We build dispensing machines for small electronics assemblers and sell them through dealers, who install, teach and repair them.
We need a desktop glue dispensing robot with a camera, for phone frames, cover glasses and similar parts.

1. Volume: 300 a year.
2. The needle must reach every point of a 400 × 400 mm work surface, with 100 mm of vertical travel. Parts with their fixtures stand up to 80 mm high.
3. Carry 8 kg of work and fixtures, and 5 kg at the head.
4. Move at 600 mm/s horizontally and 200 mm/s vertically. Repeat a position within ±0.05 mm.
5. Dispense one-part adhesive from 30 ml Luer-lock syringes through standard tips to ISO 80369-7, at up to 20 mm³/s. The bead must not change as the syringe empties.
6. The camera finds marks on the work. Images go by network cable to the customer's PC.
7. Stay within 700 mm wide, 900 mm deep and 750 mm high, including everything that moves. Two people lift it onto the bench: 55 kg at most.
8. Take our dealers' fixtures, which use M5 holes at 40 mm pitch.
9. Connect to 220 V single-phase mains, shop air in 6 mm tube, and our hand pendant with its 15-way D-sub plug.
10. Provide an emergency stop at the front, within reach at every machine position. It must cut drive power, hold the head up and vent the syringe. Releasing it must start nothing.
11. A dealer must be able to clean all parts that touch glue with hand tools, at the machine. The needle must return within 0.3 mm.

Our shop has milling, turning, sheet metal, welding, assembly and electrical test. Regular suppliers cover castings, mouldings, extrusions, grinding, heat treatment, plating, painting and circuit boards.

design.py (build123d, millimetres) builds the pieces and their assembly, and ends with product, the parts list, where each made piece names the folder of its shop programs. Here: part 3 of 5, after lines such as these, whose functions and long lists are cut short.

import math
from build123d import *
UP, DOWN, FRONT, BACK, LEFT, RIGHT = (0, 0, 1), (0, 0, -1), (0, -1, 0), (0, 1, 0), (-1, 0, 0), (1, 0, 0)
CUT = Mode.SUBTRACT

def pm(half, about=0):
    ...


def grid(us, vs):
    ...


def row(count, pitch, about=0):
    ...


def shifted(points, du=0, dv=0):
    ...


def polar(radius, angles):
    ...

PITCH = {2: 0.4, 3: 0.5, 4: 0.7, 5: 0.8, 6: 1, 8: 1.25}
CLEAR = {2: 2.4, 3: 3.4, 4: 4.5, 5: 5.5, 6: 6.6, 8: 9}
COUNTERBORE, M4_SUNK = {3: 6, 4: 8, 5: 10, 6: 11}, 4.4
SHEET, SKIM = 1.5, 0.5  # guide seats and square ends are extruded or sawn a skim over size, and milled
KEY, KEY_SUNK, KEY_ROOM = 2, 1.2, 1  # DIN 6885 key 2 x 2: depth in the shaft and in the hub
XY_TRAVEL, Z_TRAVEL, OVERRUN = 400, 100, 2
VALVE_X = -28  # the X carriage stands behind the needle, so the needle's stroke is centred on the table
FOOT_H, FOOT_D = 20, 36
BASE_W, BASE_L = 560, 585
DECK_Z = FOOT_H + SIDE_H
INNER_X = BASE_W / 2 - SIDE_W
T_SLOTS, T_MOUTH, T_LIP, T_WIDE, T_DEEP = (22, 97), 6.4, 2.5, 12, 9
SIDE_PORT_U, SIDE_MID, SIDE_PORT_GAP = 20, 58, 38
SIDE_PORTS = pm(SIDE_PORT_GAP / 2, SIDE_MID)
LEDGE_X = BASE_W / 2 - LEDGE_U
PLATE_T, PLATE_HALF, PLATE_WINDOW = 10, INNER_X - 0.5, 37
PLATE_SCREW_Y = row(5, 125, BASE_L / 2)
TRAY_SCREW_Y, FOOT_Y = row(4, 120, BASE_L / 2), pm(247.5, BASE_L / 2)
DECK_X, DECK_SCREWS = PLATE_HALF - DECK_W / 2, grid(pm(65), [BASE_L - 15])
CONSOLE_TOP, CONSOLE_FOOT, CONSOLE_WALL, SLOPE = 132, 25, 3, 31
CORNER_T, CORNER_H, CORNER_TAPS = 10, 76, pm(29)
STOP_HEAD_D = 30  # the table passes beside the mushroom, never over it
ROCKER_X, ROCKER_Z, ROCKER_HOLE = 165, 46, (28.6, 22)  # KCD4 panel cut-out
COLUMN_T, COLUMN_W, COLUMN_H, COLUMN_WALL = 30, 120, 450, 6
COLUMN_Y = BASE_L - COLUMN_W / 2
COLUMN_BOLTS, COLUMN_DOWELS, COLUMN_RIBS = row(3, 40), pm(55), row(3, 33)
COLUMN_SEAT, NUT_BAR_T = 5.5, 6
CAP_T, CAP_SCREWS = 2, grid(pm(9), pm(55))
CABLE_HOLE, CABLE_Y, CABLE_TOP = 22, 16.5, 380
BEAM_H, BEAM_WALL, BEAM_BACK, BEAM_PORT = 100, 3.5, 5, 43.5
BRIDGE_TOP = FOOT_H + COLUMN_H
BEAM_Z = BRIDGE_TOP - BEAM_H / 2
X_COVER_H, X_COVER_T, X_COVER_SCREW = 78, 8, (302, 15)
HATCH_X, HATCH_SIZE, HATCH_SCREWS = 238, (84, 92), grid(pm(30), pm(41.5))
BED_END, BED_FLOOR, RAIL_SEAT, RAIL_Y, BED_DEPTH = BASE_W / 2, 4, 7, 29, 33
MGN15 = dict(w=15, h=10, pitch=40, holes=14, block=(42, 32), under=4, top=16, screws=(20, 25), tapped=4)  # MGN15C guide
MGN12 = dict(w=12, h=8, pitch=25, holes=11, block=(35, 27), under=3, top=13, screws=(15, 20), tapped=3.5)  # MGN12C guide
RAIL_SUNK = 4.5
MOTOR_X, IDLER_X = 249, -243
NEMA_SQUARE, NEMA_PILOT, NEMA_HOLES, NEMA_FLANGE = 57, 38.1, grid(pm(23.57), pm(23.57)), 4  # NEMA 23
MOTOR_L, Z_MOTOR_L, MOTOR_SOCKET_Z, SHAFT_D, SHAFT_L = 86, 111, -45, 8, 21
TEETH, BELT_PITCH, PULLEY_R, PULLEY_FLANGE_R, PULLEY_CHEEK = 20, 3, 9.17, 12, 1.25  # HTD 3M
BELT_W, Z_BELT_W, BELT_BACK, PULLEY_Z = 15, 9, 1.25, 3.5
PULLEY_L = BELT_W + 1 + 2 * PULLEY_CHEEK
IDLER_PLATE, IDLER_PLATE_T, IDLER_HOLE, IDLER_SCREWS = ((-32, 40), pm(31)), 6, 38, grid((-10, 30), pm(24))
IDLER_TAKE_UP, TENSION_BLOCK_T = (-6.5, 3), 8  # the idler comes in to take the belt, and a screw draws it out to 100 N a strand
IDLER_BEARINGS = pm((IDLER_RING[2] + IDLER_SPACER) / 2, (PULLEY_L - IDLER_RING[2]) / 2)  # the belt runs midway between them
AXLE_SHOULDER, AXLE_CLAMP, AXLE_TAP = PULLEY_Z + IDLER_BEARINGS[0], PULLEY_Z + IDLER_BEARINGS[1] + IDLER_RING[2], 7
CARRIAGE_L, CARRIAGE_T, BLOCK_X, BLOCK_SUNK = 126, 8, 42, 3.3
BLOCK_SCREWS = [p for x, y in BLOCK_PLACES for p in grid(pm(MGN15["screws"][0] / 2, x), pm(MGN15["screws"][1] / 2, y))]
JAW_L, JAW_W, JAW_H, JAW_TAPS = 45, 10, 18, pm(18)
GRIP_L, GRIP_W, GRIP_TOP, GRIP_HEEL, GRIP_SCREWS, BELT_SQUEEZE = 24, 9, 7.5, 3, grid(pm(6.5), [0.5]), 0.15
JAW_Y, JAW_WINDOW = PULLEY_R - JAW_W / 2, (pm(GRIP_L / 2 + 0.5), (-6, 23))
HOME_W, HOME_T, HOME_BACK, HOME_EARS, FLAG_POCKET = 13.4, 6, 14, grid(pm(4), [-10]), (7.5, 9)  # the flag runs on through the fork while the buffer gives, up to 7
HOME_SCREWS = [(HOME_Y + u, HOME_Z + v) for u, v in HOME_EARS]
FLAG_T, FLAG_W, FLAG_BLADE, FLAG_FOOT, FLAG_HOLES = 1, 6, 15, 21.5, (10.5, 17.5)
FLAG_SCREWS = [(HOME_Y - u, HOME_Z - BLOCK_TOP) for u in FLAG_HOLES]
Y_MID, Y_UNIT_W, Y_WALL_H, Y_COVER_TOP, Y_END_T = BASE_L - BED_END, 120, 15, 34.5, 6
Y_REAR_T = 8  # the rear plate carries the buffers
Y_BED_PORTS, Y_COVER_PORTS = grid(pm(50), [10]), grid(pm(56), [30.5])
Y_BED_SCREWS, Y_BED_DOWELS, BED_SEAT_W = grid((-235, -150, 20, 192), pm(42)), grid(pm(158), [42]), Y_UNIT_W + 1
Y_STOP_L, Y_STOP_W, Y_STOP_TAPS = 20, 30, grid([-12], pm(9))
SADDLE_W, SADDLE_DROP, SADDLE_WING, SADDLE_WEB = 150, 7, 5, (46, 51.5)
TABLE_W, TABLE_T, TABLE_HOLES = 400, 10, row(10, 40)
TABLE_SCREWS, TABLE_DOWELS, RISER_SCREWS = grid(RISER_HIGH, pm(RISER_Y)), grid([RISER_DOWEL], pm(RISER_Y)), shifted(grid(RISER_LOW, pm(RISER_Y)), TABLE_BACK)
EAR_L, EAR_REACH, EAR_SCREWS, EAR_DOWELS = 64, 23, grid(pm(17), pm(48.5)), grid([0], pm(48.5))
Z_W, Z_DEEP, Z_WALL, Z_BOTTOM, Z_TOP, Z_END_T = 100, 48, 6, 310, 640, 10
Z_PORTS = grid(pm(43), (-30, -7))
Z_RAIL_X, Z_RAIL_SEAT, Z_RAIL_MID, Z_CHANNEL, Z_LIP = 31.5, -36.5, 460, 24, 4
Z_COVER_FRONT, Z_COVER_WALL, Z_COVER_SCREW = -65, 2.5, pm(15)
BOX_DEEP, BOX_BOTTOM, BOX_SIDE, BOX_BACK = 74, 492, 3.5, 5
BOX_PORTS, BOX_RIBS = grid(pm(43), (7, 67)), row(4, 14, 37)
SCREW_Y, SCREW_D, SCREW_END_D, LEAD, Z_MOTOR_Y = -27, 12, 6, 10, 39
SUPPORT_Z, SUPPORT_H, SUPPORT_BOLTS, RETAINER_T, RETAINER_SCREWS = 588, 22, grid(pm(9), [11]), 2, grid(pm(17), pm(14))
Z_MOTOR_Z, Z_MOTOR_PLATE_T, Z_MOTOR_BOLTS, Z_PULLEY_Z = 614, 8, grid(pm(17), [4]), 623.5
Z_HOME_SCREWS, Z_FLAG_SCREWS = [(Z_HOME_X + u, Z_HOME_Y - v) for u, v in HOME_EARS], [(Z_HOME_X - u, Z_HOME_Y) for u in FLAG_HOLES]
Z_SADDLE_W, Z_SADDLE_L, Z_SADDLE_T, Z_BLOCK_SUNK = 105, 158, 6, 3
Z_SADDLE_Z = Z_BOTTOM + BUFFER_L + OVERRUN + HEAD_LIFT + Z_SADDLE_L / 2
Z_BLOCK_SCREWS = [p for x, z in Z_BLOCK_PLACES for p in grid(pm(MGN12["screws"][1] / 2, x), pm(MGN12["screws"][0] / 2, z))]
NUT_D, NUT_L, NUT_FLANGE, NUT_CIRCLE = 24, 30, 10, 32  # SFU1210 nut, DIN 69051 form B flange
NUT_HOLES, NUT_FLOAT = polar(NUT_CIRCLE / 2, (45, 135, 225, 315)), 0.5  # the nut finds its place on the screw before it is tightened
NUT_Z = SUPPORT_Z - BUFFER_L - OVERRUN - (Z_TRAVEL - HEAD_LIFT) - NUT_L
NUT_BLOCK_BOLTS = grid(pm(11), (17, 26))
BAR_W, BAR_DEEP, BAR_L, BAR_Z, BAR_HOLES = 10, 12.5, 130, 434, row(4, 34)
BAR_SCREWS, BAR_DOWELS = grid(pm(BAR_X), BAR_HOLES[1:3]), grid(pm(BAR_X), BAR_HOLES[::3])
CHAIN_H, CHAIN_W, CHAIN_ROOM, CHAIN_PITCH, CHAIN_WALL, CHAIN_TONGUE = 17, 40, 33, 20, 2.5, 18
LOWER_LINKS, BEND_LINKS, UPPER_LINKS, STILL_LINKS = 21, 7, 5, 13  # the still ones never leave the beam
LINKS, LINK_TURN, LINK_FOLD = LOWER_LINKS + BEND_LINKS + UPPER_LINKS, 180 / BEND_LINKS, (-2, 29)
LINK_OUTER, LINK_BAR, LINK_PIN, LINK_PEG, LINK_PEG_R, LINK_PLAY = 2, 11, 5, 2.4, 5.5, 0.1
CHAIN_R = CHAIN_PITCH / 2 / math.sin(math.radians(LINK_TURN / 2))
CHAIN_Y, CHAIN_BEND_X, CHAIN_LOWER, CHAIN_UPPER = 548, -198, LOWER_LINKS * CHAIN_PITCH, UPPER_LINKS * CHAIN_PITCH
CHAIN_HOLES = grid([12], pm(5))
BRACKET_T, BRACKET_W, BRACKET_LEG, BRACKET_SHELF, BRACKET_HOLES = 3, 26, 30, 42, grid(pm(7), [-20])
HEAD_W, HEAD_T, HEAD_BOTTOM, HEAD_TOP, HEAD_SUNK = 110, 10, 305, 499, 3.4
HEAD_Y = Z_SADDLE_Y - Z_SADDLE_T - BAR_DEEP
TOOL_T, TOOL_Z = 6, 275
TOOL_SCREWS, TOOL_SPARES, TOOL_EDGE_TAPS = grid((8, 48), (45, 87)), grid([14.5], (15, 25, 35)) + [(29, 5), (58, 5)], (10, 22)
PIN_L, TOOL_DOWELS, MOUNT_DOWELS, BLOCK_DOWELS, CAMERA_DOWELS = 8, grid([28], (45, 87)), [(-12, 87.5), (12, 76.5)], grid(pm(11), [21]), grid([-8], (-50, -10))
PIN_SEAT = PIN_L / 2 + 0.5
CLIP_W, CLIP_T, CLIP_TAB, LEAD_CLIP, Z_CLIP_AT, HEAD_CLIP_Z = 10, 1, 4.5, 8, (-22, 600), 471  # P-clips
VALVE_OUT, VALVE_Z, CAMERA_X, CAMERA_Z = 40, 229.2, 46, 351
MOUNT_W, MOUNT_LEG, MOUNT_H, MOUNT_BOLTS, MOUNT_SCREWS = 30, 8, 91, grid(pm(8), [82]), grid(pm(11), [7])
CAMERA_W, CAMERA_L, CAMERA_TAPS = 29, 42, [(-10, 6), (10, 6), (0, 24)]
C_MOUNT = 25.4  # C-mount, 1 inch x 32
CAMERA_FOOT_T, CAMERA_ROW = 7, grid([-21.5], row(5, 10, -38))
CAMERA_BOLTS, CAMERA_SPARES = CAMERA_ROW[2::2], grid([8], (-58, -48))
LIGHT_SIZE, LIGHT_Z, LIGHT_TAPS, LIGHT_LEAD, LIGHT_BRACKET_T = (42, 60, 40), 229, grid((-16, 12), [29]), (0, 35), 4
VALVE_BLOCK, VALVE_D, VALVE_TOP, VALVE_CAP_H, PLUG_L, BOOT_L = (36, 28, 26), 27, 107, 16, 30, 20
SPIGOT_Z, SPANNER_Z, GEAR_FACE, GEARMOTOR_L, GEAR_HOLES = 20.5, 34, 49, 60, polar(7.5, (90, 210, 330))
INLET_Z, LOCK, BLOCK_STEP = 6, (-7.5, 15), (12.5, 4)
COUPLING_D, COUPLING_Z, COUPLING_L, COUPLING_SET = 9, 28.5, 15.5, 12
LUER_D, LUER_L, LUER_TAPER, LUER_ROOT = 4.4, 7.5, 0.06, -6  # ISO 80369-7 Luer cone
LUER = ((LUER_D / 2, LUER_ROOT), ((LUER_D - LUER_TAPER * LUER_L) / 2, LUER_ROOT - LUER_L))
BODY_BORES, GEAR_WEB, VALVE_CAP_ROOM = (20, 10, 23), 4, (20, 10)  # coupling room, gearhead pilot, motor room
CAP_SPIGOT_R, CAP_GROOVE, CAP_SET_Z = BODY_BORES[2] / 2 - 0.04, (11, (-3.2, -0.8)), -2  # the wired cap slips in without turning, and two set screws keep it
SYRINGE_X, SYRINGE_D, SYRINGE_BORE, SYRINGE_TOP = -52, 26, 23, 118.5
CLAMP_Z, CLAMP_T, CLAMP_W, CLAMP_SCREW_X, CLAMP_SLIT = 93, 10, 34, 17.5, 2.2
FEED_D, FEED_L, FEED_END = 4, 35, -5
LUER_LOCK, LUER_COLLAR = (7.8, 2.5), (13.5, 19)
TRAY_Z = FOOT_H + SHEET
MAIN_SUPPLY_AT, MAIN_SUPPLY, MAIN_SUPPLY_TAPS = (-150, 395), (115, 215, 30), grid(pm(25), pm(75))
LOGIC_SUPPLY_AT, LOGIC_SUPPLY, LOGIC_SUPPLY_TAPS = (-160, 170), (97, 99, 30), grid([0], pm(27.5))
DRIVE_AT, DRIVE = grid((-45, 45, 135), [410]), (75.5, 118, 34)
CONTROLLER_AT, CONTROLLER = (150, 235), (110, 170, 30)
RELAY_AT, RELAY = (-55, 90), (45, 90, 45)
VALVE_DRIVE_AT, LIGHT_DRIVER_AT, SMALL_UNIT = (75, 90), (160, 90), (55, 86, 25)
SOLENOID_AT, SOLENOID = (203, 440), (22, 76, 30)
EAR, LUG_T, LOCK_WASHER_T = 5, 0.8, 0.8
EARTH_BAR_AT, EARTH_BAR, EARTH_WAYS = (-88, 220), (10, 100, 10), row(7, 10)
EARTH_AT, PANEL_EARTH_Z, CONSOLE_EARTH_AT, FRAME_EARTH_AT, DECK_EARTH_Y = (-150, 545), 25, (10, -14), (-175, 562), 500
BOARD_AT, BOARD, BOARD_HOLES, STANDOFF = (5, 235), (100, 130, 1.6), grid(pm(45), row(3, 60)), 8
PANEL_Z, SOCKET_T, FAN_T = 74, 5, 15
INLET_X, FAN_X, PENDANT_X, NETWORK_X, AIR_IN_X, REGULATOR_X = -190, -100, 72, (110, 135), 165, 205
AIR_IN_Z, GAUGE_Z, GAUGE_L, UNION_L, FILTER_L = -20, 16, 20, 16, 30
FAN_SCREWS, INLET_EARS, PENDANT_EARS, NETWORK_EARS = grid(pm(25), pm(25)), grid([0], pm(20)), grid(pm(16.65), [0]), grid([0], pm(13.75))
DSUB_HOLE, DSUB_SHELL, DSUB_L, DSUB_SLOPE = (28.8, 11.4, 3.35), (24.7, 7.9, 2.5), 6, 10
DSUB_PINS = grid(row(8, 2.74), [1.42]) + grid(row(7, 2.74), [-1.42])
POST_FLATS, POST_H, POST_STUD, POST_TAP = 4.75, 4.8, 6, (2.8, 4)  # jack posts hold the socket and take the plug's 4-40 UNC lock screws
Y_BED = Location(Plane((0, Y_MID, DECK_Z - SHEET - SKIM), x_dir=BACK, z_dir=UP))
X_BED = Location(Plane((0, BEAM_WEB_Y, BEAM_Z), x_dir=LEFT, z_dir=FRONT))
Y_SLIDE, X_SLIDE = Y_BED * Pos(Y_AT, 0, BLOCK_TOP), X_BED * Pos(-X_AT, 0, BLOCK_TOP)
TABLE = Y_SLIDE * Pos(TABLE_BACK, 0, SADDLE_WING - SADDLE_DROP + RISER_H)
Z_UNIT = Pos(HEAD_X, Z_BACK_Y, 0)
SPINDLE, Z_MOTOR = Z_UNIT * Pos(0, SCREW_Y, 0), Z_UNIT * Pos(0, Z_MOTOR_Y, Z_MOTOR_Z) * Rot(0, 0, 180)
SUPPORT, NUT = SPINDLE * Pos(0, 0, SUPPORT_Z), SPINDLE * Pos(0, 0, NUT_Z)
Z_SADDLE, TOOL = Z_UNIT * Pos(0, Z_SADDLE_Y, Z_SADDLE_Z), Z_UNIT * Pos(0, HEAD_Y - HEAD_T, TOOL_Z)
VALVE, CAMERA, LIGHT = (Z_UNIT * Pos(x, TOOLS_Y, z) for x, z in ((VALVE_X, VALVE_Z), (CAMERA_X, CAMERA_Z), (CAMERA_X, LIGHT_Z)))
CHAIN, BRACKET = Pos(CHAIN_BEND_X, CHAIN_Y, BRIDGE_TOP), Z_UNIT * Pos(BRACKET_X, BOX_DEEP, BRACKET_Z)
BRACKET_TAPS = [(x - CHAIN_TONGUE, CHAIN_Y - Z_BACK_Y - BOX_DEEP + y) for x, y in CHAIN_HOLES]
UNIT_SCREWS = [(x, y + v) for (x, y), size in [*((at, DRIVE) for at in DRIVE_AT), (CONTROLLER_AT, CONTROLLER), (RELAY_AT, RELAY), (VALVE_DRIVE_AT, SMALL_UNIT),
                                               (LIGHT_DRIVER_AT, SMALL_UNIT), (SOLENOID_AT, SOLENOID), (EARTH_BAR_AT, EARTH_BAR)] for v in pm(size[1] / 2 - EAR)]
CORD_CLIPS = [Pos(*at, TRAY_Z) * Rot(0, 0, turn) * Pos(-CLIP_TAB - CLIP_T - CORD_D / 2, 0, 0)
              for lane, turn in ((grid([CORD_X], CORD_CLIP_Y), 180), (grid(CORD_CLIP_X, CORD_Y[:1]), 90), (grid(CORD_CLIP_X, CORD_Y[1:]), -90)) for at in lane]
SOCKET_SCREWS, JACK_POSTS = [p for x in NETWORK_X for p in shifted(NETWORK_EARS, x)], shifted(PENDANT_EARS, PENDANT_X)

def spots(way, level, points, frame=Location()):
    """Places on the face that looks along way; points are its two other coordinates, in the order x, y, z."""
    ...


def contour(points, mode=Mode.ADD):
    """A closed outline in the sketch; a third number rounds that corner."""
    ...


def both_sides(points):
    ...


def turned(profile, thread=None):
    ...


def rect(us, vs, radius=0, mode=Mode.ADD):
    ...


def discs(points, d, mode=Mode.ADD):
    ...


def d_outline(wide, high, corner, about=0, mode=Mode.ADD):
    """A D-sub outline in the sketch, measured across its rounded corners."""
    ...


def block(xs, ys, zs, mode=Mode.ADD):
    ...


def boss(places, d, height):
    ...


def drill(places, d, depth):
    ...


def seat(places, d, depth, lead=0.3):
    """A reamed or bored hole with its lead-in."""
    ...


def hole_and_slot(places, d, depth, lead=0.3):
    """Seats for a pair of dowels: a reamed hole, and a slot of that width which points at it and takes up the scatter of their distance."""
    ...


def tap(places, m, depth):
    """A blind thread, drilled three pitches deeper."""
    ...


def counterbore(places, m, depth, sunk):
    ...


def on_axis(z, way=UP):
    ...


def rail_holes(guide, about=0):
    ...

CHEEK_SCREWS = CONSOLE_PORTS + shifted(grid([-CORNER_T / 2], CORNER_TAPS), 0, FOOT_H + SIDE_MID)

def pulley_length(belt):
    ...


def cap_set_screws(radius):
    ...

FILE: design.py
def make_syringe_clamp():
    with BuildPart() as clamp:
        with BuildSketch():
            rect((SYRINGE_X - CLAMP_W / 2, CLAMP_SCREW_X + 4), pm(CLAMP_W / 2), 2)
            rect((0, CLAMP_W), pm(CLAMP_SLIT / 2), mode=CUT)  # slit
        extrude(amount=CLAMP_T)
        seat(on_axis(CLAMP_T), VALVE_D, CLAMP_T)
        seat(spots(UP, CLAMP_T, [(SYRINGE_X, 0)]), SYRINGE_D + 0.2, CLAMP_T)
        drill(spots(BACK, CLAMP_W / 2, [(CLAMP_SCREW_X, CLAMP_T / 2)]), CLEAR[3], CLAMP_W / 2)
        tap(spots(BACK, 0, [(CLAMP_SCREW_X, CLAMP_T / 2)]), 3, 9)
        drill(spots(BACK, CLAMP_W / 2, [(SYRINGE_X, CLAMP_T / 2)]), 3, CLAMP_W / 2)  # thumb screw
    return clamp.part


SYRINGE_LUER = shifted(LUER[::-1], 0, LUER_COLLAR[1] - LUER_ROOT)  # ISO 80369-7


def make_syringe():
    outer, inner = SYRINGE_D / 2, SYRINGE_BORE / 2
    with BuildPart() as barrel:
        with BuildSketch(Plane.XZ):
            contour([(1, SYRINGE_LUER[0][1]), *SYRINGE_LUER, *grid([LUER_LOCK[0] / 2], LUER_COLLAR[::-1]), (5, LUER_COLLAR[0]), (5, 20),
                     (outer, 22, 2), (outer, SYRINGE_TOP), (inner, SYRINGE_TOP), (inner, 24), (1, 21.5)])
        revolve(axis=Axis.Z)
        with BuildSketch(Plane.XY.offset(SYRINGE_TOP)):
            SlotOverall(44, 28)
            Circle(inner, mode=CUT)
        extrude(amount=-2.5)
    return barrel.part


def make_piston():
    with BuildPart() as piston:
        with BuildSketch(Plane.XZ):
            contour([(0, 38), (SYRINGE_BORE / 2 + 0.04, 41), (SYRINGE_BORE / 2 + 0.04, 52), (SYRINGE_BORE / 2 - 1, 52), (SYRINGE_BORE / 2 - 1, 42), (0, 39.5)])
        revolve(axis=Axis.Z)
    return piston.part


def make_air_cap():
    with BuildPart() as cap:
        with BuildSketch(Plane.XZ):
            contour([(1.2, -9), (SYRINGE_BORE / 2 - 1, -9), (SYRINGE_BORE / 2, -8), (SYRINGE_BORE / 2, 0), (22.3, 0), (22.3, -2.5), (17, -2.5), (17, -5), (25.5, -5, 1), (25.5, 5, 3),
                     (5, 11, 3), (3.5, 19), (5.5, 20), (5.5, 27, 1.5), (1.2, 27)])
        revolve(axis=Axis.Z)
        for side in (-1, 1):
            block(pm(30), (side * 12, side * 30), (-5, 12), CUT)
            block((side * 12, side * 15), pm(12), (-5, 0), CUT)  # bayonet entry
    return cap.part


def make_feed_elbow():
    start = FEED_END - FEED_L - SYRINGE_X
    with BuildPart() as elbow:
        boss(on_axis(INLET_Z), 9, LUER_COLLAR[0] - 0.5 - INLET_Z)
        boss(on_axis(INLET_Z), LUER_LOCK[0], LUER_COLLAR[1] - 0.8 - INLET_Z)
        with BuildSketch(Plane.XZ):
            contour([(-4.8, INLET_Z + 4.8), (-4.8, INLET_Z - 4.8, 4), (start - 1, INLET_Z - 4.8), (start - 1, INLET_Z + 4.8)])
        extrude(amount=4.8, both=True)
        with BuildSketch(Plane.YZ.offset(start - 1)):
            with Locations((0, INLET_Z)):
                RegularPolygon(5.5, 6, major_radius=False)
        extrude(amount=11)
        with BuildSketch(Plane.XZ):
            contour([(0, INLET_Z - 1.2), (1.2, INLET_Z - 1.2), (1.2, SYRINGE_LUER[0][1]), *SYRINGE_LUER, (0, 19)])
        revolve(axis=Axis.Z, mode=CUT)
        mouth = spots(RIGHT, start + 10, [(0, INLET_Z)])
        drill(mouth, FEED_D, 10)
        drill(mouth, 2, start + 10)
    return elbow.part


def make_thumb_screw():
    with BuildPart() as screw:
        boss(on_axis(0), 3, 8)
        with BuildSketch(Plane.XY.offset(8)):
            Circle(6)
            with PolarLocations(6.3, 12):
                Circle(0.9, mode=CUT)
        extrude(amount=4)
    return screw.part


def make_camera_bracket():
    half, foot = CAMERA_W / 2, VALVE_OUT - CAMERA_FOOT_T
    with BuildPart() as bracket:
        with BuildSketch(Plane.XZ.offset(-VALVE_OUT)):
            contour([(-28, -64, 2), (half, -64, 2), (half, CAMERA_W), (-half, CAMERA_W), (-half, 21, 5.5), (-28, 21, 2)])
        extrude(amount=CAMERA_FOOT_T)
        block(pm(half), (half, foot), (0, CAMERA_W))
        counterbore(spots(BACK, VALVE_OUT, CAMERA_TAPS), 3, VALVE_OUT - half, 4)
        drill(spots(FRONT, foot, CAMERA_ROW + CAMERA_SPARES), CLEAR[4], CAMERA_FOOT_T)
        hole_and_slot(spots(BACK, VALVE_OUT, CAMERA_DOWELS), 3, PIN_SEAT)
    return bracket.part


def seam(plane, size, width=0.4):
    """A shallow joint line round a case."""
    with BuildSketch(plane) as line:
        Rectangle(*(side + 2 for side in size))
        RectangleRounded(*(side - 0.6 for side in size), 2, mode=CUT)
    extrude(line.sketch, amount=width, mode=CUT)


def make_camera():
    with BuildPart() as camera:
        with BuildSketch():
            RectangleRounded(CAMERA_W, CAMERA_W, 2)
        extrude(amount=CAMERA_L)
        boss(on_axis(0, DOWN), 28.5, 6)
        for z in (5, CAMERA_L - 8):  # front and rear caps
            seam(Plane.XY.offset(z), (CAMERA_W, CAMERA_W))
        drill(on_axis(-6, DOWN), C_MOUNT, 6)
        drill(spots(BACK, CAMERA_W / 2, CAMERA_TAPS), 3, 4.5)
        block(pm(6), pm(4), (CAMERA_L - 10, CAMERA_L), CUT)  # RJ45
    return camera.part


def make_camera_plug():
    with BuildPart() as plug:
        block(pm(6.02), pm(4.02), (-10, 0))  # over the shield springs
        with BuildSketch(Plane.XZ):
            contour(both_sides([(12, 0), (12, 5), (6, 5), (6, 13)]))
        extrude(amount=5, both=True)
        boss(on_axis(13), 6.5, 12)  # ribbed boot
        for k in range(4):
            boss(on_axis(14.2 + 3 * k), 9.5 - 0.6 * k, 1.8)
        for z, d, height in ((5, 5, 10), (15, 3.5, 8)):  # locking screws
            boss(spots(UP, z, grid(pm(9.3), [0])), d, height)
    return plug.part


def make_lens():
    with BuildPart() as lens:
        with BuildSketch(Plane.XZ):
            contour([(0, 4), (C_MOUNT / 2, 4), (C_MOUNT / 2, 0), (14.5, 0), (14.5, -4), (15.5, -4), (15.5, -18), (14.5, -18), (14.5, -21), (16, -21), (16, -31), (15, -31), (15, -33),
                     (16, -33), (16, -42), (13, -42), (12, -39), (0, -40)])
        revolve(axis=Axis.Z)
        for radius, z in ((15.5, -11), (16, -26)):  # iris and focus rings: grip flutes and a lock screw each
            drill(spots(UP, z + 3.5, polar(radius + 0.3, range(10, 360, 20))), 1.4, 7)
            boss(spots(RIGHT, radius - 1, [(0, z)]), 3, 4.5)
    return lens.part


def make_light():
    width, depth, height = LIGHT_SIZE
    with BuildPart() as light:
        with BuildSketch():
            RectangleRounded(width, depth, 1)
            Rectangle(28, 28, mode=CUT)
        extrude(amount=height)
        block(pm(16), pm(16), (height - 1, height), CUT)
        drill(spots(RIGHT, width / 2, LIGHT_TAPS), 3, 5)
        seam(Plane((0, 2 - depth / 2, height / 2), x_dir=RIGHT, z_dir=FRONT), (width, height))  # front plate
        heads = spots(LEFT, -width / 2, grid([6 - depth / 2], pm(11, height / 2)))  # case screws
        boss(heads, 3, 0.4)
        drill([head * Pos(0, 0, 0.4) for head in heads], 1.3, 0.8)
        boss(spots(FRONT, -depth / 2, [LIGHT_LEAD]), 5, 3)  # lead outlet
    return light.part


def make_light_window():
    with BuildPart() as glass:
        block(pm(16), pm(16), (-1, 0))
    return glass.part


LIGHT_BOLTS = shifted(grid([VALVE_OUT + TOOL_T / 2], TOOL_EDGE_TAPS), 0, TOOL_Z - LIGHT_Z)


def make_light_bracket():
    front, back, step = -LIGHT_SIZE[1] / 2, VALVE_OUT + TOOL_T + 2, TOOL_Z - LIGHT_Z
    with BuildPart() as bracket:
        with BuildSketch(Plane.YZ):
            contour([(front, 21, 2), (22, 21, 2), (22, step, 5), (back, step, 2), (back, 75, 2), (front, 75, 2)])
        extrude(amount=LIGHT_BRACKET_T)
        drill(spots(RIGHT, LIGHT_BRACKET_T, LIGHT_BOLTS + [p for rise in row(5, 10, 20) for p in shifted(LIGHT_TAPS, 0, rise)]), CLEAR[3], LIGHT_BRACKET_T)
    return bracket.part


# ---------------------------------------------------------------- controls and electrics
def make_button():
    with BuildPart() as button:
        with BuildSketch(Plane.XZ):
            contour([(0, -32), (9, -32), (9, -16), (11, -16), (11, 0), (12.5, 0), (12.5, 0.8), (10.5, 2), (8.5, 2), (8.5, 1), (8, 1), (8, 2), (0, 2)])
        revolve(axis=Axis.Z)
    return button.part


def make_stop_body():
    with BuildPart() as body:
        with BuildSketch(Plane.XZ):
            contour([(0, -40), (10, -40), (10, -16), (11, -16), (11, 0), (22.5, 0), (22.5, 1.5), (15, 2.5), (14, 11), (7, 11), (7, 3), (0, 3)])
        revolve(axis=Axis.Z)
    return body.part


def make_stop_mushroom():
    with BuildPart() as head:
        with BuildSketch(Plane.XZ):
            contour([(0, 6), (7, 6), (7, 15), (STOP_HEAD_D / 2, 15, 1), (STOP_HEAD_D / 2, 26, 4), (6, 28.5), (0, 28.5)])
        revolve(axis=Axis.Z)
    return head.part


def make_switch_frame():
    width, height = ROCKER_HOLE
    with BuildPart() as frame:
        with BuildSketch(Plane.XZ):
            RectangleRounded(32, 25.5, 1)
        extrude(amount=2.5)
        with BuildSketch(Plane.XZ):
            RectangleRounded(width - 0.1, height - 0.1, 1.6)
        extrude(amount=-24)
        with BuildSketch():  # snap arms
            for side in (-1, 1):
                contour([(side * (width / 2 - 0.5), CONSOLE_WALL), (side * (width / 2 + 0.5), CONSOLE_WALL), (side * (width / 2 - 0.5), 11)])
        extrude(amount=4, both=True)
        for x in pm(width / 2 - 1.7):
            block(pm(0.6, x), (0.5, 18), pm(height), CUT)
        block(pm(11.5), (-2.5, 4), pm(9), CUT)
    return frame.part


def make_switch_rocker():
    with BuildPart() as rocker:
        with BuildSketch():
            contour([(-11.5, 4), (-11.5, -3), (0, -3.5), (11.5, -6.5), (11.5, 4)])
        extrude(amount=9, both=True)
    return rocker.part


def supply(size, taps, m):
    width, length, height = size
    with BuildPart() as case:
        block(pm(width / 2), pm(length / 2), (0, height))
        block(pm(width / 2 - 2), (-length / 2, 14 - length / 2), (16, height), CUT)
        for x in row(8, 9.5):  # barriers of the terminal strip
            block(pm(0.6, x), (1 - length / 2, 14 - length / 2), (16, 22))
        for y in row(8, 8, 8):
            block(pm(width / 2 - 15), pm(1.5, y), (height - 1, height), CUT)
        drill(spots(DOWN, 0, taps), m, 6)
    return case.part


def make_main_supply():
    return supply(MAIN_SUPPLY, MAIN_SUPPLY_TAPS, 4)


def make_logic_supply():
    return supply(LOGIC_SUPPLY, LOGIC_SUPPLY_TAPS, 3)


def cased_unit(size):
    """A case with a fixing ear and a strip of keyed plugs at each end."""
    width, length, height = size
    with BuildPart() as case:
        with BuildSketch():
            RectangleRounded(width, length, 2)
            discs(grid([0], pm(length / 2 - EAR)), CLEAR[4], CUT)
        extrude(amount=3)
        block(pm(width / 2), pm(length / 2 - 2 * EAR), (3, height))
        for y in pm(length / 2 - 18):
            block(pm(width / 2 - 4), pm(5, y), (height, height + 6))
    return case.part


def make_stepper_drive():
    return cased_unit(DRIVE)


def make_controller():
    return cased_unit(CONTROLLER)


def make_safety_relay():
    return cased_unit(RELAY)


def make_small_driver():
    return cased_unit(SMALL_UNIT)


def make_solenoid():
    return cased_unit(SOLENOID)


def make_io_board():
    with BuildPart() as board:
        with BuildSketch():
            Rectangle(*BOARD[:2])
            discs(BOARD_HOLES, 3.2, CUT)
        extrude(amount=BOARD[2])
    return board.part


def socket(flange, case, mouth, ears, hole=3):
    """A socket behind the rear panel: its flange and mouth (wide, high), its case (wide, high, deep)."""
    with BuildPart() as piece:
        block(pm(flange[0] / 2), (-SOCKET_T, 0), pm(flange[1] / 2))
        block(pm(case[0] / 2), (-case[2], SHEET), pm(case[1] / 2))
        block(pm(mouth[0] / 2), (-8, SHEET), pm(mouth[1] / 2), CUT)
        drill(spots(BACK, 0, ears), hole, SOCKET_T)
    return piece.part


def make_mains_inlet():
    return socket((50, 48), (47, 27, 40), (24.5, 16.5), INLET_EARS, CLEAR[3])


def make_pendant_socket():
    with BuildPart() as piece:
        block(pm(20), (-SOCKET_T, 0), pm(6.25))
        block(pm(12.5), (-16, 0), pm(4.5))
        with BuildSketch(Plane.XZ):
            d_outline(*DSUB_SHELL)
        extrude(amount=-DSUB_L)
        drill(spots(BACK, DSUB_L, DSUB_PINS), 1.1, DSUB_L)
        drill(spots(BACK, 0, PENDANT_EARS), 3, SOCKET_T)
    return piece.part


def make_jack_post():
    with BuildPart() as post:
        with BuildSketch():
            RegularPolygon(POST_FLATS / 2, 6, major_radius=False)
        extrude(amount=POST_H)
        boss(on_axis(0, DOWN), 3, POST_STUD)
        drill(on_axis(POST_H), *POST_TAP)
    return post.part


def make_network_socket():
    return socket((18, 36), (14, 16, 28), (9, 12), NETWORK_EARS)


def make_fan():
    with BuildPart() as fan:
        with BuildSketch(Plane.XZ):
            RectangleRounded(60, 60, 4)
            Circle(28.5, mode=CUT)
            Circle(13)
            with PolarLocations(20, 7):
                Rectangle(22, 1.5, rotation=25)
            discs(FAN_SCREWS, CLEAR[4], CUT)
        extrude(amount=FAN_T)
    return fan.part


def make_air_inlet():
    with BuildPart() as union:
        with BuildSketch():
            RegularPolygon(8.5, 6, major_radius=False)
        extrude(amount=-5)
        boss(on_axis(-UNION_L), 14, UNION_L + 12)
        drill(on_axis(12), 6, 14)  # 6 mm push-in outside, 4 mm inside
        drill(on_axis(12), 4, UNION_L + 12)
    return union.part


def make_air_filter():
    with BuildPart() as cartridge:
        with BuildSketch(Plane.XZ):
            turned([(5, -FILTER_L), (8, 5 - FILTER_L), (8, -4), (5, 0), (2.02, 0), (2.02, 12)])
        revolve(axis=Axis.Z)
        drill(on_axis(12), 2.5, FILTER_L + 12)
    return cartridge.part


def make_pressure_switch():
    with BuildPart() as gauge:
        with BuildSketch():
            RectangleRounded(30, 30, 2)
        extrude(amount=12)
        block(pm(11), (-2, 11), (11.5, 12), CUT)  # display
        boss(spots(UP, 12, grid(row(3, 8), [-8])), 4, 0.8)
        boss(on_axis(0, DOWN), 22, GAUGE_L + SHEET)
    return gauge.part

def make_regulator():
    with BuildPart() as regulator:
        block(pm(15), pm(15), (-36, 0))
        boss(on_axis(0), 22, 10)
        with BuildSketch(Plane.XY.offset(10)):
            Circle(10)
            with PolarLocations(10.5, 10):
                Circle(1.5, mode=CUT)
        extrude(amount=18)
    return regulator.part


def make_earth_bar():
    width, length, height = EARTH_BAR
    with BuildPart() as bar:
        block(pm(width / 2), pm(length / 2), (0, 3))
        block(pm(width / 2), pm(length / 2 - 2 * EAR), (3, height))
        drill(spots(UP, 3, grid([0], pm(length / 2 - EAR))), CLEAR[4], 3)
        boss(spots(LEFT, -width / 2, grid(EARTH_WAYS, [6])), 5, 2)  # one clamp screw for each conductor
    return bar.part


def make_earth_lug():
    with BuildPart() as lug:
        with BuildSketch():
            Circle(4.5)
            rect((0, 14), pm(2))
            Circle(2.15, mode=CUT)
        extrude(amount=LUG_T)
        block((8, 16), pm(2), (0, 4))
    return lug.part


# ---------------------------------------------------------------- standard fasteners
CAP_HEAD, BUTTON_HEAD = {2: 3.8, 3: 5.5, 4: 7, 5: 8.5, 6: 10}, {3: 5.7, 4: 7.6, 6: 10.5}


def make_screw(standard):
    kind, size = standard.split(" M")
    m, length = map(int, size.split("x"))
    if kind == "ISO4762":
        head, key = [(m / 2, 0), (CAP_HEAD[m] / 2, 0), (CAP_HEAD[m] / 2, m)], 0.8 * m
    elif kind == "ISO7380":
        head, key = [(m / 2, 0), (BUTTON_HEAD[m] / 2, 0), (BUTTON_HEAD[m] / 2, 0.1 * m), (0.72 * m, 0.38 * m), (0.42 * m, 0.55 * m)], 0.63 * m
    elif kind == "ISO10642":
        head, key = [(m / 2, -0.62 * m), (1.12 * m, 0)], 0.63 * m
    else:
        head, key = [(m / 2, 0)], 0.5 * m
    with BuildPart() as screw:
        with BuildSketch(Plane.XZ):
            contour([(0, -length), (0.38 * m, -length), (m / 2, 0.12 * m - length), *head, (0, head[-1][1])])
        revolve(axis=Axis.Z)
        with BuildSketch(Plane.XY.offset(head[-1][1])):
            RegularPolygon(key / 2, 6, major_radius=False)
        extrude(amount=-0.4 * m, mode=CUT)
    return screw.part


def make_nut(thread, flats, height):
    with BuildPart() as nut:
        with BuildSketch():
            RegularPolygon(flats / 2, 6, major_radius=False)
            Circle(thread / 2, mode=CUT)
        extrude(amount=height)
    return nut.part


def make_pin(d, length):
    with BuildPart() as pin:
        boss(on_axis(0), d, length)
        chamfer(pin.edges().filter_by(GeomType.CIRCLE), d / 10)
    return pin.part


def make_clinch_nut():
    with BuildPart() as nut:
        boss(on_axis(0), 7.9, 2)
        boss(on_axis(0, DOWN), 5.4, 0.9)
        drill(on_axis(2), 4, 3)
    return nut.part


# ---------------------------------------------------------------- places
def facing(origin, x_dir, z_dir):
    return Location(Plane(origin, x_dir=x_dir, z_dir=z_dir))


def both_ways(half, points):
    return spots(LEFT, -half, points) + spots(RIGHT, half, points)


BEDS, SLIDES = (Y_BED, X_BED), (Y_SLIDE, X_SLIDE)
Z_RAILS = [Z_UNIT * facing((x, Z_RAIL_SEAT, Z_RAIL_MID), UP, FRONT) for x in pm(Z_RAIL_X)]
PANEL = Pos(0, BASE_L, PANEL_Z)
EARTH_STUDS = [Pos(*EARTH_AT, FOOT_H), PANEL * facing((EARTH_AT[0], SHEET, PANEL_EARTH_Z), RIGHT, FRONT), Pos(*CONSOLE_EARTH_AT, CONSOLE_FOOT)]
DECK_STUDS = [facing((x, DECK_EARTH_Y, DECK_Z), LEFT, DOWN) for x in pm(DECK_X)]
EARTH_SEATS = [*(stud * Pos(0, 0, wall) for stud, wall in zip(EARTH_STUDS + DECK_STUDS, (SHEET, SHEET, CONSOLE_WALL, SHEET, SHEET))),
               facing((*FRAME_EARTH_AT, DECK_Z - SHEET - PLATE_T), LEFT, DOWN)]
CAPS = [Pos(x, COLUMN_Y, BRIDGE_TOP) for x in pm(BED_END + COLUMN_T / 2)]
HATCHES = [X_BED * Pos(x, 0, BED_DEPTH - COLUMN_W) for x in pm(HATCH_X)]
PULLEYS = [bed * Pos(MOTOR_X, 0, PULLEY_Z) for bed in BEDS]
Z_PULLEYS = [Z_MOTOR * Pos(0, 0, Z_PULLEY_Z - Z_MOTOR_Z), SPINDLE * Pos(0, 0, Z_PULLEY_Z)]
IDLER_RINGS = [bed * Pos(IDLER_X, 0, PULLEY_Z + z) for bed in BEDS for z in IDLER_BEARINGS]
THRUST_RINGS = [SUPPORT * Pos(0, 0, SUPPORT_H - z) for z in (14, 7)]
LEAD_CLIPS = [Z_UNIT * facing((Z_W / 2, *Z_CLIP_AT), UP, RIGHT), Z_UNIT * facing((HEAD_W / 2, HEAD_Y - HEAD_T / 2, HEAD_CLIP_Z), DOWN, RIGHT)]
TOOL_JOINTS = spots(BACK, 0, TOOL_DOWELS, TOOL) + spots(BACK, VALVE_OUT, MOUNT_DOWELS, VALVE) + spots(BACK, VALVE_OUT, CAMERA_DOWELS, CAMERA) + spots(BACK, VALVE_BLOCK[1] / 2, BLOCK_DOWELS, VALVE)
LEAD_TIE = Z_UNIT * facing((46, -72, 525), (-1, -1, 4), (-2, -2, -1))
SIDE_ENDS = shifted(grid(pm(BASE_W / 2 - SIDE_PORT_U), SIDE_PORTS), 0, FOOT_H)


def chain_pivots(x=0):
    """The chain's pivots from its anchor on, with the carriage moved by x: place in the chain's plane, and the tilt of the link that starts there."""
    bend, pins = LOWER_LINKS - x / 2 / CHAIN_PITCH, []
    for k in range(LINKS + 2):
        angle = math.radians(min(max(k - bend, 0), BEND_LINKS) * LINK_TURN)
        straight = CHAIN_PITCH * max(bend - k, k - bend - BEND_LINKS, 0)
        pins.append((x / 2 + straight - CHAIN_R * math.sin(angle), CHAIN_H / 2 + LINK_PLAY + CHAIN_R * (1 - math.cos(angle))))
    return [(*a, math.degrees(math.atan2(b[1] - a[1], a[0] - b[0]))) for a, b in zip(pins, pins[1:])]


def chain_fold(k, x=0):
    pivots = chain_pivots(x)
    return pivots[k][2] - pivots[k - 1][2]


PIVOTS = [CHAIN * Pos(x, 0, z) * Rot(0, tilt, 0) for x, z, tilt in chain_pivots()]
ROLLING_LINKS = range(STILL_LINKS + 1, LINKS + 1)


def key_screw(body, wheel, bore, belt):
    return "ISO4026 M3x3", body, spots(BACK, bore / 2 - KEY_SUNK + KEY + 3, [(0, pulley_length(belt) / 2)], wheel)


def belt_axis_screws(axis, bed, slide, body):
    return {
        f"{axis} rail screw": ("ISO4762 M3x12", "frame", spots(UP, RAIL_SEAT + MGN15["h"] - RAIL_SUNK, grid(rail_holes(MGN15), pm(RAIL_Y)), bed)),
        f"{axis} motor screw": ("ISO4762 M4x10", "frame", spots(DOWN, -NEMA_FLANGE, shifted(NEMA_HOLES, MOTOR_X), bed)),
        f"{axis} idler screw": ("ISO4762 M4x12", "frame", spots(DOWN, -IDLER_PLATE_T, shifted(IDLER_SCREWS, IDLER_X), bed)),
        f"{axis} axle screw": ("ISO7380 M4x6", "frame", spots(UP, AXLE_CLAMP, [(IDLER_X, 0)], bed)),
        f"{axis} pulley screw": ("ISO4026 M3x4", f"{axis.lower()} rotor", spots(LEFT, MOTOR_X - 7.5, [(0, PULLEY_Z + PULLEY_L / 2)], bed)),
        f"{axis} key screw": key_screw(f"{axis.lower()} rotor", bed * Pos(MOTOR_X, 0, PULLEY_Z), SHAFT_D, BELT_W),
        f"{axis} block screw": ("ISO4762 M3x8", body, spots(UP, CARRIAGE_T - BLOCK_SUNK, BLOCK_SCREWS, slide)),
        f"{axis} jaw screw": ("ISO4762 M4x12", body, spots(UP, CARRIAGE_T - M4_SUNK, grid(JAW_TAPS, [JAW_Y]), slide)),
        f"{axis} belt screw": ("ISO4762 M4x12", body, spots(BACK, PULLEY_R + GRIP_W - M4_SUNK, GRIP_SCREWS, slide)),
        f"{axis} flag screw": ("ISO7380 M3x6", body, spots(RIGHT, CARRIAGE_L / 2 + FLAG_T, FLAG_SCREWS, slide)),
    }


# Each set of screws: its standard, the body that carries it, its places.
# Set screws, the valve's body, and the screws of guides, drives, the earth bar and moving bodies go in with medium thread locker.
SCREWS = {
    "Base plate screw": ("ISO10642 M6x20", "frame", spots(UP, DECK_Z - SHEET, grid(pm(LEDGE_X), PLATE_SCREW_Y))),
    "Deck screw": ("ISO7380 M3x8", "frame", spots(UP, DECK_Z, [p for x in pm(DECK_X) for p in shifted(DECK_SCREWS, x)])),
    "Corner screw": ("ISO4762 M6x20", "frame", spots(FRONT, -CORNER_T, SIDE_ENDS)),
    "Cheek screw": ("ISO10642 M3x16", "frame", both_ways(BASE_W / 2, CHEEK_SCREWS)),
    "Rear panel screw": ("ISO7380 M6x12", "frame", spots(BACK, BASE_L + SHEET, SIDE_ENDS)),
    "Socket screw": ("ISO7380 M3x6", "frame", spots(BACK, SHEET, SOCKET_SCREWS, PANEL)),
    "Inlet screw": ("ISO7380 M3x10", "frame", spots(BACK, SHEET, shifted(INLET_EARS, INLET_X), PANEL)),
    "Fan screw": ("ISO7380 M4x20", "frame", spots(BACK, SHEET, shifted(FAN_SCREWS, FAN_X), PANEL)),
    "Earth screw": ("ISO4762 M4x10", "frame", [EARTH_SEATS[-1] * Pos(0, 0, LUG_T + LOCK_WASHER_T)]),
    "Tray screw": ("ISO7380 M4x10", "frame", spots(DOWN, FOOT_H, grid(pm(LEDGE_X), TRAY_SCREW_Y))),
    "Main supply screw": ("ISO7380 M4x6", "frame", spots(DOWN, FOOT_H, shifted(MAIN_SUPPLY_TAPS, *MAIN_SUPPLY_AT))),
    "Logic supply screw": ("ISO7380 M3x6", "frame", spots(DOWN, FOOT_H, shifted(LOGIC_SUPPLY_TAPS, *LOGIC_SUPPLY_AT))),
    "Unit screw": ("ISO4762 M4x8", "frame", spots(UP, TRAY_Z + 3, UNIT_SCREWS)),
    "Cord clip screw": ("ISO4762 M4x8", "frame", [clip * Pos(0, 0, 2 * CLIP_T) for clip in CORD_CLIPS]),
    "Board screw": ("ISO4762 M3x6", "frame", spots(UP, FOOT_H + STANDOFF + BOARD[2], shifted(BOARD_HOLES, *BOARD_AT))),
    "Column bolt": ("ISO4762 M6x14", "frame", both_ways(BED_END + COLUMN_SEAT, shifted(grid(COLUMN_BOLTS, T_SLOTS), COLUMN_Y, FOOT_H))),
    "Beam screw": ("ISO10642 M4x40", "frame", both_ways(BED_END + COLUMN_T, shifted(grid(COLUMN_RIBS, pm(BEAM_PORT)), COLUMN_Y, BEAM_Z))),
    "Column cap screw": ("ISO7380 M4x10", "frame", [s for cap in CAPS for s in spots(UP, CAP_T, CAP_SCREWS, cap)]),
    "Beam cover screw": ("ISO7380 M4x16", "frame", spots(UP, BED_DEPTH + X_COVER_T, grid(*map(pm, X_COVER_SCREW)), X_BED)),
    "Hatch screw": ("ISO7380 M3x8", "frame", [s for hatch in HATCHES for s in spots(DOWN, -CAP_T, HATCH_SCREWS, hatch)]),
    **belt_axis_screws("Y", Y_BED, Y_SLIDE, "table"),
    **belt_axis_screws("X", X_BED, X_SLIDE, "carriage"),
    "Y bed screw": ("ISO4762 M4x12", "frame", spots(UP, BED_FLOOR, Y_BED_SCREWS, Y_BED)),
    "Y stop screw": ("ISO4762 M4x20", "frame", spots(DOWN, -TENSION_BLOCK_T, shifted(Y_STOP_TAPS, -BED_END), Y_BED)),
    "Y tension screw": ("ISO4762 M3x35", "frame", spots(LEFT, -BED_END - Y_STOP_L, [(0, -IDLER_PLATE_T / 2)], Y_BED)),
    "X tension screw": ("ISO4762 M3x20", "frame", spots(LEFT, -BED_END - COLUMN_WALL, [(0, -IDLER_PLATE_T / 2)], X_BED)),
    "Y end screw": ("ISO7380 M4x16", "frame", spots(LEFT, -Y_MID - Y_END_T, Y_BED_PORTS, Y_BED) + spots(RIGHT, BED_END + Y_REAR_T, Y_BED_PORTS, Y_BED)),
    "Y cover screw": ("ISO7380 M3x14", "frame", spots(LEFT, -Y_MID - Y_END_T, Y_COVER_PORTS, Y_BED) + spots(RIGHT, BED_END + Y_REAR_T, Y_COVER_PORTS, Y_BED)),
    "Y switch screw": ("ISO7380 M3x12", "frame", spots(LEFT, BED_END - HOME_T, HOME_SCREWS, Y_BED)),
    "X switch screw": ("ISO7380 M3x12", "frame", spots(LEFT, BED_END - HOME_T, HOME_SCREWS, X_BED)),
    "Riser screw": ("ISO4762 M5x16", "table", spots(DOWN, -SADDLE_DROP, RISER_SCREWS, Y_SLIDE)),
    "Table screw": ("ISO10642 M5x20", "table", spots(UP, TABLE_T, TABLE_SCREWS, TABLE)),
    "Z housing screw": ("ISO4762 M5x16", "carriage", spots(UP, EAR_REACH + Z_WALL, shifted(EAR_SCREWS, VALVE_X), X_SLIDE)),
    "Z rail screw": ("ISO4762 M3x10", "carriage", [s for place in Z_RAILS for s in spots(UP, MGN12["h"] - RAIL_SUNK, grid(rail_holes(MGN12), [0]), place)]),
    "Bearing block screw": ("ISO4762 M5x12", "carriage", spots(BACK, -SCREW_Y, SUPPORT_BOLTS, SUPPORT)),
    "Retainer screw": ("ISO7380 M3x8", "carriage", spots(UP, SUPPORT_H + RETAINER_T, RETAINER_SCREWS, SUPPORT)),
    "Z switch screw": ("ISO7380 M3x12", "carriage", spots(DOWN, -HOME_T, Z_HOME_SCREWS, SUPPORT)),
    "Z motor plate screw": ("ISO4762 M4x16", "carriage", spots(FRONT, -Z_WALL, shifted(Z_MOTOR_BOLTS, 0, Z_MOTOR_Z), Z_UNIT)),
    "Z motor screw": ("ISO4762 M4x18", "carriage", spots(DOWN, -NEMA_FLANGE, NEMA_HOLES, Z_MOTOR)),
    "Z top screw": ("ISO10642 M4x20", "carriage", spots(UP, Z_TOP + Z_END_T, Z_PORTS + BOX_PORTS, Z_UNIT)),
    "Z bottom screw": ("ISO4762 M4x16", "carriage", spots(DOWN, Z_BOTTOM - Z_END_T + M4_SUNK, Z_PORTS, Z_UNIT)),
    "Box floor screw": ("ISO7380 M4x10", "carriage", spots(DOWN, BOX_BOTTOM - CAP_T, BOX_PORTS, Z_UNIT)),
    "Z cover screw": ("ISO7380 M3x8", "carriage", spots(FRONT, Z_COVER_FRONT, grid(Z_COVER_SCREW, (Z_BOTTOM - Z_END_T / 2, Z_TOP + Z_END_T / 2)), Z_UNIT)),
    "Bracket screw": ("ISO7380 M3x8", "carriage", spots(BACK, BRACKET_T, BRACKET_HOLES, BRACKET)),
    "Lower chain screw": ("ISO7380 M3x6", "frame", spots(UP, CHAIN_WALL, shifted(CHAIN_HOLES, CHAIN_LOWER), CHAIN)),
    "Upper chain screw": ("ISO7380 M3x6", "carriage", spots(UP, CHAIN_WALL, BRACKET_TAPS, BRACKET)),
    "Z rotor set screw": ("ISO4026 M3x4", "z rotor", spots(LEFT, -7.5, [(0, pulley_length(Z_BELT_W) / 2)], Z_PULLEYS[0])),
    "Z spindle set screw": ("ISO4026 M3x4", "z spindle", spots(LEFT, -6.5, [(0, pulley_length(Z_BELT_W) / 2)], Z_PULLEYS[1])),
    "Z rotor key screw": key_screw("z rotor", Z_PULLEYS[0], SHAFT_D, Z_BELT_W),
    "Z spindle key screw": key_screw("z spindle", Z_PULLEYS[1], SCREW_END_D, Z_BELT_W),
    "Ball nut screw": ("ISO4762 M4x18", "head", spots(DOWN, -NUT_FLANGE, NUT_HOLES, NUT)),
    "Z flag screw": ("ISO7380 M3x6", "head", spots(UP, NUT_L + FLAG_T, Z_FLAG_SCREWS, NUT)),
    "Z block screw": ("ISO4762 M3x6", "head", spots(FRONT, Z_BLOCK_SUNK - Z_SADDLE_T, Z_BLOCK_SCREWS, Z_SADDLE)),
    "Nut block screw": ("ISO4762 M4x12", "head", spots(FRONT, -Z_SADDLE_T, shifted(NUT_BLOCK_BOLTS, 0, NUT_Z - Z_SADDLE_Z), Z_SADDLE)),
    "Head plate screw": ("ISO4762 M4x25", "head", spots(FRONT, HEAD_Y - HEAD_T + HEAD_SUNK, shifted(BAR_SCREWS, 0, BAR_Z), Z_UNIT)),
    "Z clip screw": ("ISO7380 M3x6", "carriage", [LEAD_CLIPS[0] * Pos(0, 0, 2 * CLIP_T)]),
    "Head clip screw": ("ISO7380 M3x6", "head", [LEAD_CLIPS[1] * Pos(0, 0, 2 * CLIP_T)]),
    "Tool plate screw": ("ISO10642 M4x16", "head", spots(FRONT, -TOOL_T, TOOL_SCREWS, TOOL)),
    "Mount screw": ("ISO4762 M4x25", "head", spots(FRONT, VALVE_BLOCK[1] / 2 + 6.5, MOUNT_BOLTS, VALVE)),
    "Block fixing screw": ("ISO4762 M3x14", "head", spots(BACK, VALVE_BLOCK[1] / 2 + MOUNT_LEG, MOUNT_SCREWS, VALVE)),
    "Lock screw": ("ISO7380 M3x25", "head", spots(FRONT, -VALVE_BLOCK[1] / 2, [LOCK], VALVE)),
    "Gearhead screw": ("ISO4762 M2x8", "head", spots(DOWN, GEAR_FACE - GEAR_WEB, GEAR_HOLES, VALVE)),
    "Cap set screw": ("ISO4026 M2x3", "head", [VALVE * place for place in cap_set_screws(CAP_GROOVE[0] + 3)]),
    "Coupling set screw": ("ISO4026 M3x3", "auger", spots(RIGHT, COUPLING_D / 2, [(0, COUPLING_Z + COUPLING_SET)], VALVE)),
    "Clamp screw": ("ISO4762 M3x25", "head", spots(BACK, CLAMP_W / 2, [(CLAMP_SCREW_X, CLAMP_Z + CLAMP_T / 2)], VALVE)),
    "Camera screw": ("ISO4762 M3x25", "head", spots(BACK, VALVE_OUT - 4, CAMERA_TAPS, CAMERA)),
    "Camera bracket screw": ("ISO4762 M4x12", "head", spots(FRONT, VALVE_OUT - CAMERA_FOOT_T, CAMERA_BOLTS, CAMERA)),
    "Light screw": ("ISO7380 M3x8", "head", spots(RIGHT, LIGHT_SIZE[0] / 2 + LIGHT_BRACKET_T, LIGHT_TAPS, LIGHT)),
    "Light bracket screw": ("ISO7380 M3x10", "head", spots(RIGHT, LIGHT_SIZE[0] / 2 + LIGHT_BRACKET_T, LIGHT_BOLTS, LIGHT)),
}


def screws(name):
    screw = make_screw(SCREWS[name][0])
    return [place * screw for place in SCREWS[name][2]]


def copies(piece, places):
    return [place * piece for place in places]


# ---------------------------------------------------------------- words for the product
def names(piece, first, last=None):
    return [f"{piece}-{k}" for k in range(first, (last or first) + 1)]


def screws_on(body):
    return [copy for name, (_, carrier, places) in SCREWS.items() if carrier == body for copy in names(name, 1, len(places))]


def point(frame, x=0, y=0, z=0):
    return [round(v, 2) for v in (frame * Pos(x, y, z)).position]


def heading(frame, way=UP):
    return [round(a - b, 6) for a, b in zip((frame * Pos(*way)).position, frame.position)]


def put(what, way=UP, travel=60, **more):
    return {"put": [what] if isinstance(what, str) else what, "from": way, "travel": travel, **more}


def group(name, *steps):
    return {"group": name, "steps": list(steps)}


def screw_in(*sets):
    """One step for each side that a set of screws comes from."""
    steps = {}
    for name in sets:
        standard, _, places = SCREWS[name]
        for k, place in enumerate(places, 1):
            steps.setdefault((name, *heading(place)), put([], heading(place), int(standard.split("x")[1]) + 12))["put"].append(f"{name}-{k}")
    return list(steps.values())


def thread(male, d, pitch, start, end):
    return {"male": male, "d": d, "pitch": pitch, "from": start, "to": end}


def axial(male, d, pitch, start, end):
    return [thread(male, d, pitch, [0, 0, start], [0, 0, end])]


def tapped(places, m, depth):
    return [thread(False, m, PITCH[m], point(place), point(place, z=-depth)) for place in places]


def made(material, finish, *pieces, **more):
    return {name: {"folder": name.lower().replace(" ", "_"), "material": material, "finish": finish, **more} for name in pieces}


def bought(what, finish, material, grams, **more):
    return {"bought": what, "finish": finish, "material": material, "grams": grams, **more}


def glide(*moves):
    steps, here = [], dict(x=0, y=0, z=0, auger=0)
    for seconds, goal in moves:
        if not goal:
            steps.append({"light": True, "seconds": seconds})
            continue
        span = goal.get("x", here["x"]) - here["x"]
        marks = [(x - here["x"]) / span for x in range(-XY_TRAVEL, XY_TRAVEL, CHAIN_PITCH) if span]
        shares = [0, *sorted(share for share in marks if 0 < share < 1), 1]
        for before, share in zip(shares, shares[1:]):
            pose = {joint: round(here[joint] + (value - here[joint]) * share, 3) for joint, value in goal.items()}
            if span:
                pitches, part = divmod(pose["x"] / CHAIN_PITCH, 1)
                for k in ROLLING_LINKS[:-2]:
                    low, high = (chain_fold(k, n * CHAIN_PITCH) for n in (pitches, pitches + 1))
                    pose[f"chain {k}"] = round(low + (high - low) * part - chain_fold(k), 3)
            steps.append({"move": pose, "seconds": round(seconds * (share - before), 3), "steady": bool(span) or "auger" in goal})
        here.update(goal)
    return steps


def earth_steps(k, fastener=None):
    return [put(copy, heading(EARTH_SEATS[k - 1]), 15) for copy in (f"Earth lug-{k}", f"Earth washer-{k}", fastener or f"Earth nut-{k}")]


def belt_axis_steps(axis, k, bed, carriage):
    """Rails, motor, idler, belt and carriage go onto a bed; k counts the axis."""
    up, down, along, across = (heading(bed, way) for way in (UP, DOWN, RIGHT, BACK))
    bearing = lambda n: [f"Idler bearing inner-{n}", f"Idler bearing outer-{n}"]
    return [
        put([f"Lead grommet-{k}", *names("Rail", 2 * k - 1, 2 * k)], up), *screw_in(f"{axis} rail screw"),
        put(names("Block", 4 * k - 3, 4 * k), along, 440),
        group(f"{axis} motor", put([f"Motor-{k}", f"Rotor-{k}"]), put(f"Motor key-{k}", across), put(f"Pulley-{k}", up), *screw_in(f"{axis} pulley screw", f"{axis} key screw")),
        put(f"@{axis} motor", down, 130), *screw_in(f"{axis} motor screw"),
        group(f"{axis} wheel", put(f"Idler-{k}"), put(bearing(2 * k - 1), down), put(f"Idler spacer-{k}", up), put(bearing(2 * k), up)),
        group(f"{axis} idler", put(f"Idler plate-{k}"), put(f"Idler axle-{k}", up), put(f"@{axis} wheel", up), *screw_in(f"{axis} axle screw")),
        put(f"@{axis} idler", down, 130), *screw_in(f"{axis} idler screw"),
        {"put": [f"Belt-{k}"], "in_place": "wound"},  # an endless belt, laid over both wheels with the idler slid in
        put(f"Toothed jaw-{k}", up), {"put": [f"Plain jaw-{k}"], "path": [across, heading(bed, (0, 0, 40))]}, *screw_in(f"{axis} belt screw"),
        group(f"{axis} carriage", *carriage, put(f"Flag-{k}", along), *screw_in(f"{axis} flag screw")),
        put(f"@{axis} carriage", up), *screw_in(f"{axis} block screw", f"{axis} jaw screw"),
    ]


# ---------------------------------------------------------------- cable runs inside the frame
def run(d, corners, body="frame"):
    """Points of a cable that runs straight between corners, bent to a little over three diameters."""
    corners = [Vector(c) for c in corners]
    ways = [(b - a).normalized() for a, b in zip(corners, corners[1:])]
    stops = [(corners[0], ways[0])]
    for corner, before, after in zip(corners[1:], ways, ways[1:]):
        back = 3.3 * d * math.tan(math.radians(before.get_angle(after)) / 2)
        stops += [(corner - before * back, before), (corner + after * back, after)]
    return [[body, [round(v, 2) for v in at], [round(v, 3) for v in way]] for at, way in [*stops, (corners[-1], ways[-1])]]


def cable(d, finish, *corners):
    return {"d": d, "finish": finish, "through": run(d, corners)}


def above(at, z):
    return at[0], at[1], z


def hop(d, finish, start, end, z):
    return cable(d, finish, start, above(start, z), above(end, z), end)


def plug(at, size, end, across=0):
    return at[0] + across, at[1] + end * (size[1] / 2 - 18), TRAY_Z + size[2] + 6


def terminal(at, size, k):
    """Supply terminals from the left: live, neutral, earth, then the outputs."""
    return at[0] + 9.5 * (k - 3), at[1] - size[1] / 2 + 7, TRAY_Z + 16


# Plugs of the I/O board, from its middle
BOARD_PLUGS = {"supply": (-42, -35), "fan": (-42, 20), "brake": (25, 57), "air": (42, 42), "controller": (41, -30),
               "x home": (-28, 57), "y home": (-10, 57), "z home": (8, 57), "relay": (-28, -57), "start": (-10, -57), "pause": (8, -57), "pressure": (26, -57)}


def on_board(name):
    return BOARD_AT[0] + BOARD_PLUGS[name][0], BOARD_AT[1] + BOARD_PLUGS[name][1], FOOT_H + STANDOFF + BOARD[2]


def up_column(start, z, across, up):
    """From a plug in the base, through the right side member and up its column; across and up place it in the bundle."""
    y, low, x = COLUMN_Y + CABLE_Y + across, FOOT_H + SIDE_MID + up, BED_END + COLUMN_T / 2 + 1 - up
    turn = INNER_X - 24 - across
    return [start, above(start, z), (turn, y - 42, low), (turn, y, low), (x, y, low), (x, y, FOOT_H + CABLE_TOP - up)]
